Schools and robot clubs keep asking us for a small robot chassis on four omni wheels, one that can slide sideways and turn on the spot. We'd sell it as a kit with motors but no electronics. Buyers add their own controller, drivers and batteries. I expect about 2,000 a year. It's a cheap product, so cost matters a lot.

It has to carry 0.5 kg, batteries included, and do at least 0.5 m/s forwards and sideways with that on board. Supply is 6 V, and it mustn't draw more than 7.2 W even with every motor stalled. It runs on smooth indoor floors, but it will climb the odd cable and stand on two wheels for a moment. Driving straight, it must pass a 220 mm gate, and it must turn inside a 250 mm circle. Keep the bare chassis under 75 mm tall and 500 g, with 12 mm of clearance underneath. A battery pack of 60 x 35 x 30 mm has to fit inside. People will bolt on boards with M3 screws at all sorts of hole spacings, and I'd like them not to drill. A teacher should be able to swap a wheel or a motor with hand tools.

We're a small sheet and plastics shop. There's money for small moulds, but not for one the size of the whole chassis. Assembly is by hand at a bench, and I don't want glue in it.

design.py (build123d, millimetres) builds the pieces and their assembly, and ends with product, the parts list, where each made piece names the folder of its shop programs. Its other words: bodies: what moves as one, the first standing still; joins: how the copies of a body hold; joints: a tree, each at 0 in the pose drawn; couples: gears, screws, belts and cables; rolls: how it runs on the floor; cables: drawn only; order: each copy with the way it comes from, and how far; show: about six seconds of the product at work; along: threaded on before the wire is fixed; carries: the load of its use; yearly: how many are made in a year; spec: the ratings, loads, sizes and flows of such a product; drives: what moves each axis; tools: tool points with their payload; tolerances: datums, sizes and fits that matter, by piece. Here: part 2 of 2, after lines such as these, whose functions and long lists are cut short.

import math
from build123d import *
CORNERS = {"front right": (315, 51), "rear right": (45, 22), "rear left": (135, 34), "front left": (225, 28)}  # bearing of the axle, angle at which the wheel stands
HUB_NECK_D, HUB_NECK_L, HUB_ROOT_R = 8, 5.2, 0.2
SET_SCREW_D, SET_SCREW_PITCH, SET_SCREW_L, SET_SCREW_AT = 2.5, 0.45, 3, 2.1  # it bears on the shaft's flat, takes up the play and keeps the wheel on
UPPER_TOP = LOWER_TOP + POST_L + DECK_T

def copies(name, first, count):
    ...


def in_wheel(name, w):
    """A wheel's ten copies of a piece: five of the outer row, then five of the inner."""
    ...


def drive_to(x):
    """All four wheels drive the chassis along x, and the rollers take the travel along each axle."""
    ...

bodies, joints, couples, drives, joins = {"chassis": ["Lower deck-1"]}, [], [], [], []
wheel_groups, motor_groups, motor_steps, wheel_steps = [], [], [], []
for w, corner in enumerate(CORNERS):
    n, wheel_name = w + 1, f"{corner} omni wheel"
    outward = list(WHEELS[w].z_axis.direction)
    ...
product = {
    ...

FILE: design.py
    # The hub nut's neck seals in a pocket of the flange's mould.
    "tolerances": {"Hub nut": {"general": "ISO 2768-mK", "datums": [[HUB_NECK_D / 3, 0, 0], [HUB_NECK_D / 2, 0, SET_SCREW_AT]],
                               "features": [{"at": [HUB_NECK_D / 2, 0, SET_SCREW_AT], "size": "h8"}]}},
    "bodies": bodies,
    "joins": joins,
    "joints": joints,
    "couples": couples,
    "drives": drives,
    # The payload is an estimate for smooth indoor floors, set by the overhung shafts. On its outer rollers, 33 out, a wheel bends its shaft with 65 N mm; the gearmotor
    # bears 100 for good. While a wheel climbs a cable and two carry all, it is 144 N mm: 72 MPa in the unthreaded D section, and 6 MPa in the front bush.
    "tools": [{"on": "Upper deck-1", "at": [0, 0, UPPER_TOP], "payload_kg": 0.5}],
    "carries": [{"on": ["Upper deck-1"], "newtons": 5}],
    "rolls": {"along": [1, 0, 0], "wheels": [[f"{corner} omni wheel", *in_wheel("Roller tread", w)] for w, corner in enumerate(CORNERS)]},
    # The kit is sold without electronics. Each motor's two leads, 120 long and soldered to its tabs, end in a plug and are not drawn.
    # The buyer's 6 V rail gives 80 mA without load and 1.2 A with all four motors stalled, through one reversible bridge of 0.5 A for each motor.
    # All leads go up through the upper deck's central hole, and a battery switch cuts the drives. There are no brakes, encoders or sensors.
    "cables": [],
    # The M3 screws clamp acrylic and ABS, and take about 0.12 N m beyond the drag of their locks, or half of that over slots; the motor screws take 0.025 N m, the set screws 0.2.
    "order": [
        *wheel_groups,
        *motor_groups,
        {"group": "board deck", "steps": [
            {"put": ["Upper deck-1"]},
            {"put": copies("Strip spacer", 1, 4), "from": [0, 0, 1], "travel": 20},
            {"put": copies("Board strip", 1, 2), "from": [0, 0, 1], "travel": 20},
            {"put": copies("Strip screw", 1, 4), "from": [0, 0, 1], "travel": 25},
            {"put": copies("Clamp nut", 9, 4), "from": [0, 0, -1], "travel": 10}]},
        {"put": ["Lower deck-1"]},
        *motor_steps,
        *wheel_steps,
        {"put": copies("Post", 1, 4), "from": [0, 0, 1], "travel": 20},
        {"put": copies("Deck screw, locking patch", 1, 4), "from": [0, 0, -1], "travel": 15},
        {"put": ["@board deck"], "from": [0, 0, 1], "travel": 20},
        {"put": copies("Deck screw, locking patch", 5, 4), "from": [0, 0, 1], "travel": 15},
    ],
    "show": [{"move": drive_to(300), "seconds": 2}, {"move": drive_to(-150), "seconds": 2.5}, {"move": drive_to(0), "seconds": 1.5}],
    "spec": {"grams": 490, "volts": 6, "watts": 7.2},
}
